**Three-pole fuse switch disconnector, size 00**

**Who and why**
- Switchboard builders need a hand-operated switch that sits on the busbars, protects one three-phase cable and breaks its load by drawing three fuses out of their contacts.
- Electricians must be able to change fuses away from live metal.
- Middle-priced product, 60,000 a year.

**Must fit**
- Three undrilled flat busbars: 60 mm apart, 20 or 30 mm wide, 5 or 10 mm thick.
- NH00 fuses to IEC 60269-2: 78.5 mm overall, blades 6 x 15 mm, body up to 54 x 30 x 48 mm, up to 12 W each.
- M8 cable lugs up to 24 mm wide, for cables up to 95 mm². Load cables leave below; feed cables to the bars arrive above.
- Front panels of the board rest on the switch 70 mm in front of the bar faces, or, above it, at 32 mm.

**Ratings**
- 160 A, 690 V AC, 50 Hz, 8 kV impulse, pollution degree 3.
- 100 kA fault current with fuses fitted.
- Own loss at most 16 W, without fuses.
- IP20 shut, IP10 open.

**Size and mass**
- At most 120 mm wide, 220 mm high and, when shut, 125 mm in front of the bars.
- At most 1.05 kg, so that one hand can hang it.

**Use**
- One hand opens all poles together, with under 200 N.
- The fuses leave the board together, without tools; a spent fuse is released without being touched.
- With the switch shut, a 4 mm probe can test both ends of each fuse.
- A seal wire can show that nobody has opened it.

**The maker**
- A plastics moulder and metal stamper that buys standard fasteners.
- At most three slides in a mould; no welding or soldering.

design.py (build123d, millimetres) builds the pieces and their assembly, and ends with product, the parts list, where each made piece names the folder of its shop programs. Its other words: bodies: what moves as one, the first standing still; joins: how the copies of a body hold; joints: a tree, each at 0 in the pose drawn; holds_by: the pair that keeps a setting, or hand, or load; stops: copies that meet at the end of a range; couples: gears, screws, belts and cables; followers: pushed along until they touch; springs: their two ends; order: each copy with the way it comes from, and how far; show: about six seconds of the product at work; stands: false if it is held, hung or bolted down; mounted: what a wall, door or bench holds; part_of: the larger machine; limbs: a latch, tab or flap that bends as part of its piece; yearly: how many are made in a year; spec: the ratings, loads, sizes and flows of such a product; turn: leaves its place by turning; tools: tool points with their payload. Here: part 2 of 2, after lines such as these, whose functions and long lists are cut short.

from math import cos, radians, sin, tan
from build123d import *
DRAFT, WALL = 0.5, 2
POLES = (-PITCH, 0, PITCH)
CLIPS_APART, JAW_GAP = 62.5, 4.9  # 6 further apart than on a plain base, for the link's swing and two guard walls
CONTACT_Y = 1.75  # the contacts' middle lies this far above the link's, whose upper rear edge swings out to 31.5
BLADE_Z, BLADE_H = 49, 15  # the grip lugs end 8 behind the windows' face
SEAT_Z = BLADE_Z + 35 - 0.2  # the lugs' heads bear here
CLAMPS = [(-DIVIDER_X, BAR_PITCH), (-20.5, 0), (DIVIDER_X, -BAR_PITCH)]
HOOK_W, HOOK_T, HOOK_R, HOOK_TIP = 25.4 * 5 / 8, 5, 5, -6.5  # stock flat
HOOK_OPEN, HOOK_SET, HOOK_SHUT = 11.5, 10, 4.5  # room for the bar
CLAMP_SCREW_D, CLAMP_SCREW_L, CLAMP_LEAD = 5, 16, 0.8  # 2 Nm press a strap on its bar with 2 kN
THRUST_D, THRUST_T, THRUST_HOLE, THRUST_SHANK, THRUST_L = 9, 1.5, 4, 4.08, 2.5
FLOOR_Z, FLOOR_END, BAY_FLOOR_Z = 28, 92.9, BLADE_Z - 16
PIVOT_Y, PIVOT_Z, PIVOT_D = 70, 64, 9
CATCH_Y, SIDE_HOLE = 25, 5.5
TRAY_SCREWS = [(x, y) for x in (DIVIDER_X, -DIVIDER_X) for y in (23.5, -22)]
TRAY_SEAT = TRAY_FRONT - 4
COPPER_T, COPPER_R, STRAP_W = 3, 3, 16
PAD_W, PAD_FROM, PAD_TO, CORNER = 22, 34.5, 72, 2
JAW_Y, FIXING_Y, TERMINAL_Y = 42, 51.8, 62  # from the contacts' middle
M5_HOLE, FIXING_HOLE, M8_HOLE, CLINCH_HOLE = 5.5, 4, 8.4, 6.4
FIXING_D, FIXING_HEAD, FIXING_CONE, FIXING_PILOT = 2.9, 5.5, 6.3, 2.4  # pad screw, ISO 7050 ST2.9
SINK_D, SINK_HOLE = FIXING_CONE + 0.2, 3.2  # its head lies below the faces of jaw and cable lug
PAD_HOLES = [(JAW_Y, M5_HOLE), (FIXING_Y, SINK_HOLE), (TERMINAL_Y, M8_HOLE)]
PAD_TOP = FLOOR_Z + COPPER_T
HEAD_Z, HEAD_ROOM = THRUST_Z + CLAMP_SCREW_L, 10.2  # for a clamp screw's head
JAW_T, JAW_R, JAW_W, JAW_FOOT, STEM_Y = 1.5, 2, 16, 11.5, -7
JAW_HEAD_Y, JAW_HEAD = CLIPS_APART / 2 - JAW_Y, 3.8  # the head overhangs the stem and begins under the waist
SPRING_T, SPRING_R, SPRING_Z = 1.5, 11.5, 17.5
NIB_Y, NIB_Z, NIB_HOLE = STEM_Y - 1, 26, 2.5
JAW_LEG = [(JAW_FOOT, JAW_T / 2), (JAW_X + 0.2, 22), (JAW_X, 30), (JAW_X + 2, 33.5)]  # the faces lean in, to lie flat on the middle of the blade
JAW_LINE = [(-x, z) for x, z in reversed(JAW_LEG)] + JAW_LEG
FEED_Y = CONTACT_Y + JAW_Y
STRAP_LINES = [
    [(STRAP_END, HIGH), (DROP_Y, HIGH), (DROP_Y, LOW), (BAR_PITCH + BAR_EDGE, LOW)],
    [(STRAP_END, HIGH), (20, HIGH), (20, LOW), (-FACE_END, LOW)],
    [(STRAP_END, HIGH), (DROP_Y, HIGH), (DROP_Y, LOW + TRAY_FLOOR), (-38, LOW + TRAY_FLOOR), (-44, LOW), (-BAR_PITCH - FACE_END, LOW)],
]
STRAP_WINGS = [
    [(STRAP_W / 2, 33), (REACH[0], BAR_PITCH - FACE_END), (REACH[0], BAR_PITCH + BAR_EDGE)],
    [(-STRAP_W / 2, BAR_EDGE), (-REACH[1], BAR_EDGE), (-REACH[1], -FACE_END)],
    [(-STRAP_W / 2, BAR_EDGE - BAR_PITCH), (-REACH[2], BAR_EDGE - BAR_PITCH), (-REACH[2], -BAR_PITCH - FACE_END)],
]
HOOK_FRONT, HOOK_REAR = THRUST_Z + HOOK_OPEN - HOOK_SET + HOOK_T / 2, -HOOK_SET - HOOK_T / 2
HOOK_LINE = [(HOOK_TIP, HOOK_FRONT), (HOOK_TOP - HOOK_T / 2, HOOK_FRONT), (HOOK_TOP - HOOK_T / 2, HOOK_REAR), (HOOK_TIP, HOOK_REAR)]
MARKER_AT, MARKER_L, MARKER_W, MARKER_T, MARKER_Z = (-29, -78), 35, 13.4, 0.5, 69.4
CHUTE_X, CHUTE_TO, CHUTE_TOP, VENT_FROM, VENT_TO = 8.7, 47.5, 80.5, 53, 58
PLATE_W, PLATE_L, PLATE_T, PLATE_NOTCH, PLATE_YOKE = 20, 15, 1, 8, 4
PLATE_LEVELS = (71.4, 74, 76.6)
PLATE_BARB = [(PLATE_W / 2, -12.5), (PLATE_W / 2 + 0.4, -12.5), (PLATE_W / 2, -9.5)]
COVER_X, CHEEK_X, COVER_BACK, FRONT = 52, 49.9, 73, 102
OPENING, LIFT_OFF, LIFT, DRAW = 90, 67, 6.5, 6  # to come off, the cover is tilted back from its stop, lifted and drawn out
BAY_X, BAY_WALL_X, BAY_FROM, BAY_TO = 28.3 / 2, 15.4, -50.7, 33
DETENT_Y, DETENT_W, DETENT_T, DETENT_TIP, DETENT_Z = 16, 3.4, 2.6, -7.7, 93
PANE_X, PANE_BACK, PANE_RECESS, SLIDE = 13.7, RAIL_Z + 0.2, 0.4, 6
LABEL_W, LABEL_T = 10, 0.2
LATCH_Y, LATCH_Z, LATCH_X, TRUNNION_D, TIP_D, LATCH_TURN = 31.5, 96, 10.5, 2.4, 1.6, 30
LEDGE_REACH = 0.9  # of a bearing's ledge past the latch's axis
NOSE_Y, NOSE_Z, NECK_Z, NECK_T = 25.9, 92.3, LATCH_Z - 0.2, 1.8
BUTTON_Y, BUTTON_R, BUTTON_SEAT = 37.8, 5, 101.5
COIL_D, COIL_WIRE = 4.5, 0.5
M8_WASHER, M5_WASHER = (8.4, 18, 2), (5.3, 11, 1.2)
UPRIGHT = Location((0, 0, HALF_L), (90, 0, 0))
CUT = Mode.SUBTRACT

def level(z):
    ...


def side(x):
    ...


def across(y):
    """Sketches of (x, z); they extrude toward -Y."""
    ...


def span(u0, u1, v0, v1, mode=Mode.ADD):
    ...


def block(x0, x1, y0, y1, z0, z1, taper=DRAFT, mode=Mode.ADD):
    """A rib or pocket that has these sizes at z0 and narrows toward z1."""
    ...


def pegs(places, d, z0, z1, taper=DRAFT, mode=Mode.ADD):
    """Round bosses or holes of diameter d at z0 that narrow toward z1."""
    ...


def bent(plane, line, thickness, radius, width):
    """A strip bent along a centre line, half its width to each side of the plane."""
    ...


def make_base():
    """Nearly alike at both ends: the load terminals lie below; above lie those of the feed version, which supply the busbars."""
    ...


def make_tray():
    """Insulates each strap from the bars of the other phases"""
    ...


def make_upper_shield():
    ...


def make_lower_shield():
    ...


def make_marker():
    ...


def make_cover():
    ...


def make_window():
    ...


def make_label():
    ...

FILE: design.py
def make_latch():
    """A rocker: its nose stands above the fuse's upper lug until the button is pressed."""
    under = [(NOSE_Y, NOSE_Z), (LATCH_Y, NECK_Z), (BUTTON_Y - 2.8, NECK_Z)]
    with BuildPart() as latch:
        pegs([(0, BUTTON_Y)], 2 * BUTTON_R, NECK_Z, FRONT + 1.7, 1)
        fillet(edges().sort_by(Axis.Z)[-1], 2.5)
        block(-6, 6, LATCH_Y, BUTTON_Y - 4.3, FRONT + 2, NECK_Z, 1, CUT)
        with BuildSketch(side(0)):
            Polygon(*under, *[(y, z + NECK_T) for y, z in reversed(under)])
        extrude(amount=13, both=True)
        for s in (-1, 1):
            block(s * LATCH_X, s * 14, NOSE_Y + 1.5, BUTTON_Y, SEAT_Z, FRONT, 0, CUT)
            block(s * 4.2, s * 14, LATCH_Y + 0.4, BUTTON_Y - 2.8, SEAT_Z, NECK_Z + NECK_T, 0, CUT)
            for d, length in ((TRUNNION_D, 4.8), (TIP_D, 5.8)):
                with BuildSketch(side(s * 8)), Locations((LATCH_Y, LATCH_Z)):
                    Circle(d / 2)
                extrude(amount=s * length)
            block(s * 12.8, s * 14, LATCH_Y, BUTTON_Y, SEAT_Z, FRONT, 0, CUT)  # the tip's flat passes the bearing's ledge
        pegs([(0, BUTTON_Y)], 6.7, NECK_Z, BUTTON_SEAT, 1, CUT)
        pegs([(0, LATCH_Y - 1.7)], 4.4, SEAT_Z, FRONT, 0, CUT)  # lets a 4 mm probe reach the upper blade
    return latch.part


def make_latch_spring():
    with BuildPart() as spring:
        pegs([(0, 0)], COIL_D, 0, BUTTON_SEAT - SEAT_Z, 0)
        Hole(COIL_D / 2 - COIL_WIRE)
    return spring.part


def make_jaw():
    """Lyre contact for the 6 x 15 blade of an NH00 fuse"""
    with BuildPart() as jaw:
        bent(across((JAW_HEAD_Y + STEM_Y + JAW_W) / 2), JAW_LINE, JAW_T, JAW_R, STEM_Y + JAW_W - JAW_HEAD_Y)
        knee, waist = Vector(JAW_LEG[0]), Vector(JAW_LEG[1])
        stem_end = waist - (waist - knee).normalized() * JAW_HEAD
        square = (waist - knee).normalized().rotate(Axis.Z, 90) * JAW_T
        half = [stem_end + square, stem_end - square, Vector(2 * JAW_FOOT, -1)]
        with BuildSketch(across(STEM_Y)):
            Polygon(*half, *[(-p.X, p.Y) for p in reversed(half)])
        extrude(amount=JAW_W, mode=CUT)
        pegs([(0, 0)], CLINCH_HOLE, 0, JAW_T, 0, CUT)
        with BuildSketch(side(0)), Locations((NIB_Y, NIB_Z)):
            Circle(NIB_HOLE / 2)
        extrude(amount=JAW_FOOT, both=True, mode=CUT)
    return jaw.part


def make_jaw_spring(closer=0):
    """Flat omega spring; it is pushed over the edges of the jaw's heads, and its nibs snap into them"""
    tip = JAW_GAP / 2 + JAW_T + 0.12 - closer
    with BuildPart() as spring:
        with BuildSketch():
            with Locations((0, SPRING_Z)):
                Circle(SPRING_R)
            with Locations((0, SPRING_Z + 0.4)):
                Circle(SPRING_R - 2.4, mode=CUT)
            span(-tip - 3, tip + 3, NIB_Z - 2.5, NIB_Z + 2.5)
            span(-tip, tip, SPRING_Z, 40, CUT)
            with Locations((-tip - 0.3, NIB_Z), (tip + 0.3, NIB_Z)):
                Circle(0.8)
        extrude(amount=SPRING_T)
    return spring.part


def make_pad():
    """Carries a jaw and the M8 terminal for a cable lug"""
    with BuildPart() as pad:
        with BuildSketch():
            span(-PAD_W / 2, PAD_W / 2, PAD_FROM, PAD_TO)
            fillet(vertices(), CORNER)
            for y, d in PAD_HOLES:
                with Locations((0, y)):
                    Circle(d / 2, mode=CUT)
        extrude(amount=COPPER_T)
        with Locations((0, FIXING_Y, COPPER_T)):
            CounterSinkHole(SINK_HOLE / 2, SINK_D / 2, counter_sink_angle=90)
    return pad.part


def make_strap(phase):
    """Leads from one busbar to the upper jaw of its pole"""
    wing = STRAP_WINGS[phase]
    with BuildPart() as strap:
        bent(side(0), STRAP_LINES[phase], COPPER_T, COPPER_R, STRAP_W)
        with BuildSketch():
            Polygon((0, wing[0][1]), *wing, (0, wing[-1][1]))
        extrude(amount=COPPER_T)
        # The first strap doubles back behind its screw: a second hole, where the wing has widened it, lets the key through
        pegs([(0, FEED_Y)], M5_HOLE, 0, FLOOR_Z, 0, CUT)
        pegs([(CLAMPS[phase][0] - POLES[phase], CLAMPS[phase][1])], THRUST_HOLE, 0, COPPER_T, 0, CUT)
    return strap.part


def make_thrust_pad():
    """Takes the tip of a clamp screw and spreads its force over the copper; the shank is knurled"""
    with BuildPart() as pad:
        pegs([(0, 0)], THRUST_D, 0, THRUST_T, 0)
        pegs([(0, 0)], THRUST_SHANK, -THRUST_L, 0, 0)
    return pad.part


def make_hook():
    """A C-clamp round strap and busbar; it opens 0.25 under load and so is the joint's spring"""
    with BuildPart() as hook:
        bent(side(0), HOOK_LINE, HOOK_T, HOOK_R, HOOK_W)
        pegs([(0, 0)], CLAMP_SCREW_D, 0, FLOOR_Z, 0, CUT)  # M5
    return hook.part


def make_arc_plate():
    with BuildPart() as plate:
        with BuildSketch():
            span(-PLATE_W / 2, PLATE_W / 2, -PLATE_L, 0)
            span(-PLATE_NOTCH / 2, PLATE_NOTCH / 2, -PLATE_L, -PLATE_YOKE, CUT)
            fillet(vertices(), PLATE_T)
            Polygon(*PLATE_BARB)
            mirror(about=Plane.YZ)
        extrude(amount=PLATE_T)
    return plate.part


def hexagon(flats, z0, z1, mode=Mode.ADD):
    with BuildSketch(level(z0)) as outline:
        RegularPolygon(flats / 2, 6, major_radius=False)
    return extrude(outline.sketch, z1 - z0, mode=mode)


def make_terminal_bolt():
    with BuildPart() as bolt:
        pegs([(0, 0)], 8, -20, 0, 0)
        hexagon(13, 0, 5.3)
    return bolt.part


def make_terminal_nut():
    with BuildPart() as nut:
        hexagon(13, 0, 6.8)
        Hole(4)
    return nut.part


def make_washer(bore, outside, thickness):
    with BuildPart() as washer:
        pegs([(0, 0)], outside, 0, thickness, 0)
        Hole(bore / 2)
    return washer.part


def make_jaw_screw():
    with BuildPart() as screw:
        pegs([(0, 0)], 5, -12, 0, 0)
        pegs([(0, 0)], 8.5, 0, 5, 0)
        hexagon(4, 2.25, 5, CUT)
    return screw.part


def make_clinch_nut():
    with BuildPart() as nut:
        pegs([(0, 0)], CLINCH_HOLE, -0.9, 0, 0)
        pegs([(0, 0)], 8.7, 0, 2, 0)
        Hole(2.5)
    return nut.part


def make_clamp_screw():
    with BuildPart() as screw:
        with BuildSketch(Plane.XZ):
            with BuildLine():
                Polyline((1.9, 2.75), (0, 2.75), (0, 0), (4.75, 0), (4.75, 0.4))
                RadiusArc((1.9, 2.75), (4.75, 0.4), 5)
            make_face()
        revolve()
        pegs([(0, 0)], CLAMP_SCREW_D, -CLAMP_SCREW_L, 0, 0)
        chamfer(edges().sort_by(Axis.Z)[0], 0.6)
        hexagon(3, 1, 3, CUT)
    return screw.part


def make_tapping_screw(length, head):
    r, top = head[0][0], head[-1][1]
    with BuildPart() as screw:
        with BuildSketch(Plane.XZ):
            Polygon((0, -length), (0.35, -length), (r, 2.8 - length), *head, (0, top))
        revolve()
        with BuildSketch(level(top)):
            Rectangle(2 * r - 0.1, 0.8)
            Rectangle(0.8, 2 * r - 0.1)
        extrude(amount=-1.5, mode=CUT)
    return screw.part


def place(x=0, y=0, z=0, turn=(0, 0, 0)):
    return UPRIGHT * Location((x, y, z), turn)


def point(x, y, z):
    return list(place(x, y, z).position)


ENDS = [place(x, CONTACT_Y, turn=(0, 0, a)) for a in (0, 180) for x in POLES]  # three upper contacts, three lower ones
OVER = (180, 0, 0)
JOINT_Z = [FLOOR_Z - COPPER_T] * 3 + [FLOOR_Z] * 3  # the upper jaw screws also take the straps

if __name__ == "__main__":
    window, label, latch, latch_spring = make_window(), make_label(), make_latch(), make_latch_spring()
    jaw, jaw_spring, pad, hook, arc_plate = make_jaw(), make_jaw_spring(), make_pad(), make_hook(), make_arc_plate()
    bolt, nut, jaw_screw, clinch_nut = make_terminal_bolt(), make_terminal_nut(), make_jaw_screw(), make_clinch_nut()
    washer, jaw_washer = make_washer(*M8_WASHER), make_washer(*M5_WASHER)
    clamp_screw, thrust_pad = make_clamp_screw(), make_thrust_pad()
    pad_screw = make_tapping_screw(13, [*[(d / 2, (d - FIXING_CONE) / 2) for d in (FIXING_D, FIXING_HEAD)], (FIXING_HEAD / 2, 0)])
    tray_screw = make_tapping_screw(9.5, [(1.75, 0), (3.3, 0), (3.3, 1.7), (2.25, 2.9)])
    assembly = Compound(children=[
        place() * make_base(),  # Base-1
        place() * make_tray(),  # Busbar tray-1
        place() * make_upper_shield(),  # Upper shield-1
        place() * make_lower_shield(),  # Lower shield-1
        place(*MARKER_AT, MARKER_Z) * make_marker(),  # Marker plate-1
        place() * make_cover(),  # Cover-1
        *[place(x) * window for x in POLES],  # Window
        *[place(x, BAY_TO - 0.2 - LABEL_W / 2, FRONT - LABEL_T) * label for x in POLES],  # Label
        *[place(x) * latch for x in POLES],  # Release button
        *[place(x, BUTTON_Y, SEAT_Z) * latch_spring for x in POLES],  # Button spring
        *[place(x, CHUTE_TO, z) * arc_plate for x in POLES for z in PLATE_LEVELS],  # Arc plate
        *[end * Pos(0, 0, FLOOR_Z) * pad for end in ENDS],  # Terminal pad
        *[end * Pos(0, JAW_Y, PAD_TOP) * jaw for end in ENDS],  # Contact jaw
        *[end * Location((0, JAW_Y + NIB_Y + SPRING_T / 2, PAD_TOP), (90, 0, 0)) * jaw_spring for end in ENDS],  # Jaw spring
        place(POLES[0]) * make_strap(0),  # Strap L1-1
        place(POLES[1]) * make_strap(1),  # Strap L2-1
        place(POLES[2]) * make_strap(2),  # Strap L3-1
        *[place(x, y, COPPER_T) * thrust_pad for x, y in CLAMPS],  # Thrust pad
        *[place(x, y) * hook for x, y in CLAMPS],  # Busbar hook
        *[place(x, y, HEAD_Z) * clamp_screw for x, y in CLAMPS],  # Clamp screw
        *[end * Pos(0, JAW_Y, PAD_TOP + JAW_T) * clinch_nut for end in ENDS],  # Clinch nut
        *[end * Location((0, JAW_Y, z), OVER) * jaw_washer for end, z in zip(ENDS, JOINT_Z)],  # Jaw washer
        *[end * Location((0, JAW_Y, z - M5_WASHER[2]), OVER) * jaw_screw for end, z in zip(ENDS, JOINT_Z)],  # Jaw screw
        *[end * Pos(0, FIXING_Y, PAD_TOP - (SINK_D - FIXING_CONE) / 2) * pad_screw for end in ENDS],  # Pad screw
        *[end * Pos(0, TERMINAL_Y, FLOOR_Z - 6.8) * nut for end in ENDS],  # Terminal nut
        *[end * Pos(0, TERMINAL_Y, PAD_TOP) * washer for end in ENDS],  # Terminal washer
        *[end * Pos(0, TERMINAL_Y, PAD_TOP + M8_WASHER[2]) * bolt for end in ENDS],  # Terminal bolt
        *[place(x, y, TRAY_SEAT - WALL, OVER) * tray_screw for x, y in TRAY_SCREWS],  # Tray screw
    ])


def copies(name, count):
    return [f"{name}-{k + 1}" for k in range(count)]


def made(folder, material, finish, **more):
    return {"folder": folder, "material": material, "finish": finish, **more}


def put(names, way, travel):
    return {"put": names, "from": way, "travel": travel}


AHEAD, BEHIND, ABOVE, BELOW = [0, -1, 0], [0, 1, 0], [0, 0, 1], [0, 0, -1]
THREE, SIX = (1, 2, 3), (1, 2, 3, 4, 5, 6)
LIGHT_GREY, GREY = "#d4d4e0 plastic", "#c2c3d2 plastic"

product = {
    "name": "NH00 three-pole fuse switch disconnector for 60 mm busbars",
    "yearly": 60000,
    "pieces": {
        "Base": made("base", "PBT-GF30 V0", LIGHT_GREY),
        "Busbar tray": made("tray", "PBT-GF30 V0", LIGHT_GREY),
        "Upper shield": made("upper_shield", "PA6-GF30 V0", GREY),
        "Lower shield": made("lower_shield", "PA6-GF30 V0", GREY),
        "Marker plate": made("marker", "PC V0", "white plastic", flexible=True),
        "Cover": made("cover", "PA6-GF30 V0", LIGHT_GREY),
        "Window": made("window", "PC V0", "clear"),
        "Label": made("label", "polyester film", "#d8e0f0 plastic"),
        "Release button": made("latch", "PA6-GF30 V0", "#e4e4ee plastic"),
        "Button spring": made("latch_spring", "stainless steel 304", "stainless steel"),
        "Arc plate": made("arc_plate", "steel DC01", "zinc steel"),
        "Terminal pad": made("pad", "copper ETP", "tin"),
        "Contact jaw": made("jaw", "copper ETP", "silver"),
        "Jaw spring": made("jaw_spring", "stainless spring steel 301", "stainless steel"),
        **{f"Strap L{k}": made(f"strap_l{k}", "copper ETP", "tin") for k in THREE},
        "Thrust pad": made("thrust_pad", "bolt steel 23MnB4", "zinc steel"),
        "Busbar hook": made("hook", "alloy steel 42CrMo4", "zinc steel"),
        "Clamp screw": {"bought": "ISO7380 M5x16", "finish": "zinc steel"},
        "Clinch nut": {"bought": "CLINCH M5"},
        "Jaw washer": {"bought": "conical spring washer M5, DIN 6796, 5.3 x 11 x 1.2", "material": "spring steel", "finish": "zinc steel", "grams": 0.7},
        "Jaw screw": {"bought": "ISO4762 M5x12", "finish": "zinc steel"},
        "Pad screw": {"bought": "countersunk tapping screw ISO 7050 ST2.9 x 13", "material": "zinc steel", "finish": "zinc steel", "grams": 0.6,
                      "threads": [{"male": True, "d": FIXING_D, "pitch": -1.1, "from": [0, 0, -2], "to": [0, 0, -13]}]},
        "Terminal nut": {"bought": "ISO4032 M8"},
        "Terminal washer": {"bought": "conical spring washer M8, DIN 6796, 8.4 x 18 x 2", "material": "spring steel", "finish": "zinc steel", "grams": 3.1},
        "Terminal bolt": {"bought": "ISO4017 M8x20"},
        "Tray screw": {"bought": "TAPPING 3.5x9.5"},
    },
    "bodies": {
        "base": ["Base-1"],
        "cover": ["Cover-1", *copies("Button spring", 3)],
        **{f"window {k}": [f"Window-{k}", f"Label-{k}"] for k in THREE},
        **{f"button {k}": [f"Release button-{k}"] for k in THREE},
        **{f"hook {k}": [f"Busbar hook-{k}"] for k in THREE},
        **{f"clamp screw {k}": [f"Clamp screw-{k}"] for k in THREE},
    },
    "joins": [
        ["Upper shield-1", "Base-1", "snap"],
        ["Lower shield-1", "Base-1", "snap"],
        ["Marker plate-1", "Lower shield-1", "snap"],
        *[[plate, "Upper shield-1", "snap"] for plate in copies("Arc plate", 9)],  # barbed, and also a light press fit in their grooves
        *[[f"{name}-{k}", "Cover-1", "snap"] for name in ("Window", "Release button") for k in THREE],
        *[[f"Label-{k}", f"Window-{k}", "glue"] for k in THREE],
        *[[f"Jaw spring-{k}", f"Contact jaw-{k}", "snap"] for k in SIX],
        *[[f"Clinch nut-{k}", f"Contact jaw-{k}", "press"] for k in SIX],
        *[[f"Thrust pad-{k}", f"Strap L{k}-1", "press"] for k in THREE],
    ],
    "joints": [
        {"name": "open", "type": "hinge", "on": "base", "moves": "cover", "at": point(0, -PIVOT_Y, PIVOT_Z), "axis": [1, 0, 0],
         "range": [0, OPENING], "holds_by": ["right catch", "Base-1"]},  # both catches hold it, and with fuses the jaws
        *[{"name": f"slide {k}", "type": "slide", "on": "cover", "moves": f"window {k}", "at": point(x, 0, FRONT), "axis": BELOW,
           "range": [0, SLIDE], "holds_by": ["Cover-1", f"Window-{k}"]} for k, x in zip(THREE, POLES)],
        *[{"name": f"release {k}", "type": "hinge", "on": "cover", "moves": f"button {k}", "at": point(x, LATCH_Y, LATCH_Z), "axis": [-1, 0, 0],
           "range": [0, LATCH_TURN]} for k, x in zip(THREE, POLES)],
        *[{"name": f"tighten {k}", "type": "hinge", "on": "base", "moves": f"clamp screw {k}", "at": point(x, y, 20), "axis": BEHIND,
           "range": [360 * (HOOK_SET - gap) / CLAMP_LEAD for gap in (HOOK_OPEN, HOOK_SHUT)]} for k, (x, y) in zip(THREE, CLAMPS)],
        *[{"name": f"clamp {k}", "type": "slide", "on": "base", "moves": f"hook {k}", "at": point(x, y, HOOK_FRONT), "axis": AHEAD,
           "range": [HOOK_SET - HOOK_OPEN, HOOK_SET - HOOK_SHUT]} for k, (x, y) in zip(THREE, CLAMPS)],
    ],
    "couples": [{"follows": f"clamp {k}", "drive": f"tighten {k}", "ratio": CLAMP_LEAD / 360, "between": [f"Busbar hook-{k}", f"Clamp screw-{k}"]} for k in THREE],
    "limbs": [
        *[{"name": name, "of": "Cover-1", "box": [[min(s * 49, s * 53), CATCH_Y - 5, PIVOT_Z - 4], [max(s * 49, s * 53), CATCH_Y + 5, COVER_BACK - 0.1]],
           "at": point(s * 50.4, CATCH_Y, COVER_BACK), "axis": [0, 0, s], "range": [0, 5]} for name, s in (("left catch", -1), ("right catch", 1))],
        *[{"name": f"detent {k}", "of": "Cover-1", "box": [[x - 9, DETENT_Y - 0.5, DETENT_Z - 1], [x + 13, DETENT_Y + DETENT_W + 0.5, FRONT]],
           "at": point(x + 13, DETENT_Y, DETENT_Z + 1), "axis": BELOW, "range": [0, 2]} for k, x in zip(THREE, POLES)],
    ],
    "followers": [
        *[{"joint": name, "between": ["Cover-1", "Base-1"], "toward": -1} for name in ("left catch", "right catch")],
        *[{"joint": f"detent {k}", "between": ["Cover-1", f"Window-{k}"], "toward": -1} for k in THREE],
    ],
    "stops": [
        {"joint": "open", "at": 0, "between": ["Cover-1", "Upper shield-1"]},
        {"joint": "open", "at": OPENING, "between": ["Cover-1", "Base-1"]},
        *[{"joint": f"slide {k}", "at": at, "between": [f"Window-{k}", "Cover-1"]} for k in THREE for at in (0, SLIDE)],
        *[{"joint": f"release {k}", "at": at, "between": [f"Release button-{k}", "Cover-1"]} for k in THREE for at in (0, LATCH_TURN)],
        *[{"joint": f"clamp {k}", "at": HOOK_SET - HOOK_OPEN, "between": [f"Busbar hook-{k}", f"Thrust pad-{k}"]} for k in THREE],
        *[{"joint": f"clamp {k}", "at": HOOK_SET - HOOK_SHUT, "between": [f"Busbar hook-{k}", "Base-1"]} for k in THREE],
    ],
    "springs": [{"copy": f"Button spring-{k}", "from": ["cover", point(x, BUTTON_Y, SEAT_Z)], "to": [f"button {k}", point(x, BUTTON_Y, BUTTON_SEAT)]}
                for k, x in zip(THREE, POLES)],
    "order": [
        {"put": ["Base-1"]},
        *[put(copies(name, 6), AHEAD, 80) for name in ("Terminal nut", "Terminal pad", "Pad screw")],
        *[{"group": f"contact {k}", "steps": [
            {"put": [f"Contact jaw-{k}"]},
            {"put": [f"Clinch nut-{k}"], "path": [[0, -2, 0], [0, 0, 25]]},
            put([f"Jaw spring-{k}"], BELOW if k in THREE else ABOVE, 6)]} for k in SIX],
        *[put([f"@contact {k}"], AHEAD, 70) for k in SIX],
        *[put(copies(name, 6)[3:], BEHIND, 60) for name in ("Jaw washer", "Jaw screw")],
        {"group": "phase 1", "steps": [{"put": ["Strap L1-1"]}, put(["Thrust pad-1"], AHEAD, 30)]},
        *[{"group": f"phase {k}", "steps": [
            {"put": [f"Strap L{k}-1"]},
            put([f"Thrust pad-{k}"], AHEAD, 30),
            {"put": [f"Busbar hook-{k}"], "path": [[0, 0, 20], [-40, 0, 0]]},
            put([f"Clamp screw-{k}"], AHEAD, 30)]} for k in (2, 3)],
        *[put([f"@phase {k}"], BEHIND, 40) for k in THREE],
        *[{"put": [f"{name}-1"], "path": [[0, 13, 0], [-40, 0, 0]]} for name in ("Jaw washer", "Jaw screw")],
        *[put(copies(name, 6)[1:3], BEHIND, 60) for name in ("Jaw washer", "Jaw screw")],
        {"group": "top clamp", "steps": [{"put": ["Busbar hook-1"]}, put(["Clamp screw-1"], AHEAD, 30)]},
        put(["@top clamp"], ABOVE, 35),
        put(["Busbar tray-1"], BEHIND, 45),
        put(copies("Tray screw", 4), BEHIND, 40),
        *[put(copies(name, 6), AHEAD, 80) for name in ("Terminal washer", "Terminal bolt")],
        {"group": "upper shield", "steps": [{"put": ["Upper shield-1"]}, put(copies("Arc plate", 9), BELOW, 20)]},
        put(["@upper shield"], AHEAD, 70),
        put(["Lower shield-1"], AHEAD, 70),
        put(["Marker plate-1"], AHEAD, 5),  # one edge goes in first, and it is bowed under the other lip
        {"group": "cover", "steps": [
            {"put": ["Cover-1"]},
            put(copies("Button spring", 3), AHEAD, 30),
            {"put": copies("Release button", 3), "path": [[0, 0, -LEDGE_REACH], [0, -30, 0]]},
            *[put(copies(name, 3), AHEAD, 30) for name in ("Window", "Label")]]},
        {"put": ["@cover"], "turn": {"at": point(0, -PIVOT_Y, PIVOT_Z), "axis": [1, 0, 0], "angle": LIFT_OFF},
         "path": [*[list(Vector(move).rotate(Axis.X, LIFT_OFF)) for move in ((0, LIFT, 0), (0, 0, DRAW))], [0, -60, 0]]},
    ],
    "show": [
        {"move": {"open": OPENING}, "seconds": 1.8},
        {"move": {f"release {k}": LATCH_TURN for k in THREE}, "seconds": 0.5},
        {"move": {f"release {k}": 0 for k in THREE}, "seconds": 0.4},
        {"move": {"open": 0}, "seconds": 1.5},
        {"move": {f"slide {k}": SLIDE for k in THREE}, "seconds": 0.9},
        {"move": {f"slide {k}": 0 for k in THREE}, "seconds": 0.9},
    ],
    "stands": False,
    "mounted": [f"Strap L{k}-1" for k in THREE],
    "part_of": "60 mm busbar system of a switchboard",
    "spec": {
        "mates": [["Contact jaw-2", "NH00 base", point(0, 0, BLADE_Z + BLADE_H / 2), ABOVE],
                  ["Terminal bolt-5", "stud M8"], ["Terminal pad-5", "lug M8"], ["Busbar hook-2", "60 mm busbar system"]],
        "swap": {"pull": AHEAD, "grip": "Cover-1", "release": "open", "live": True, "tools": False},
        "loads": [{"on": "Contact jaw-5", "newtons": 125, "way": AHEAD, "at": point(JAW_GAP / 2, -JAW_Y - NIB_Y, PAD_TOP + NIB_Z)},  # half of a fuse's greatest pull-out force
                  {"joint": "open", "newtons": 100}],
        "volts": 690, "amps": 160, "hz": 50, "ka": 100, "bil_kv": 8, "watts_lost": 14, "cooling": "AN", "ip": 20,  # ka: with fuses; watts: without
        "size": [106, None, 195], "grams": 1050,
    },
}
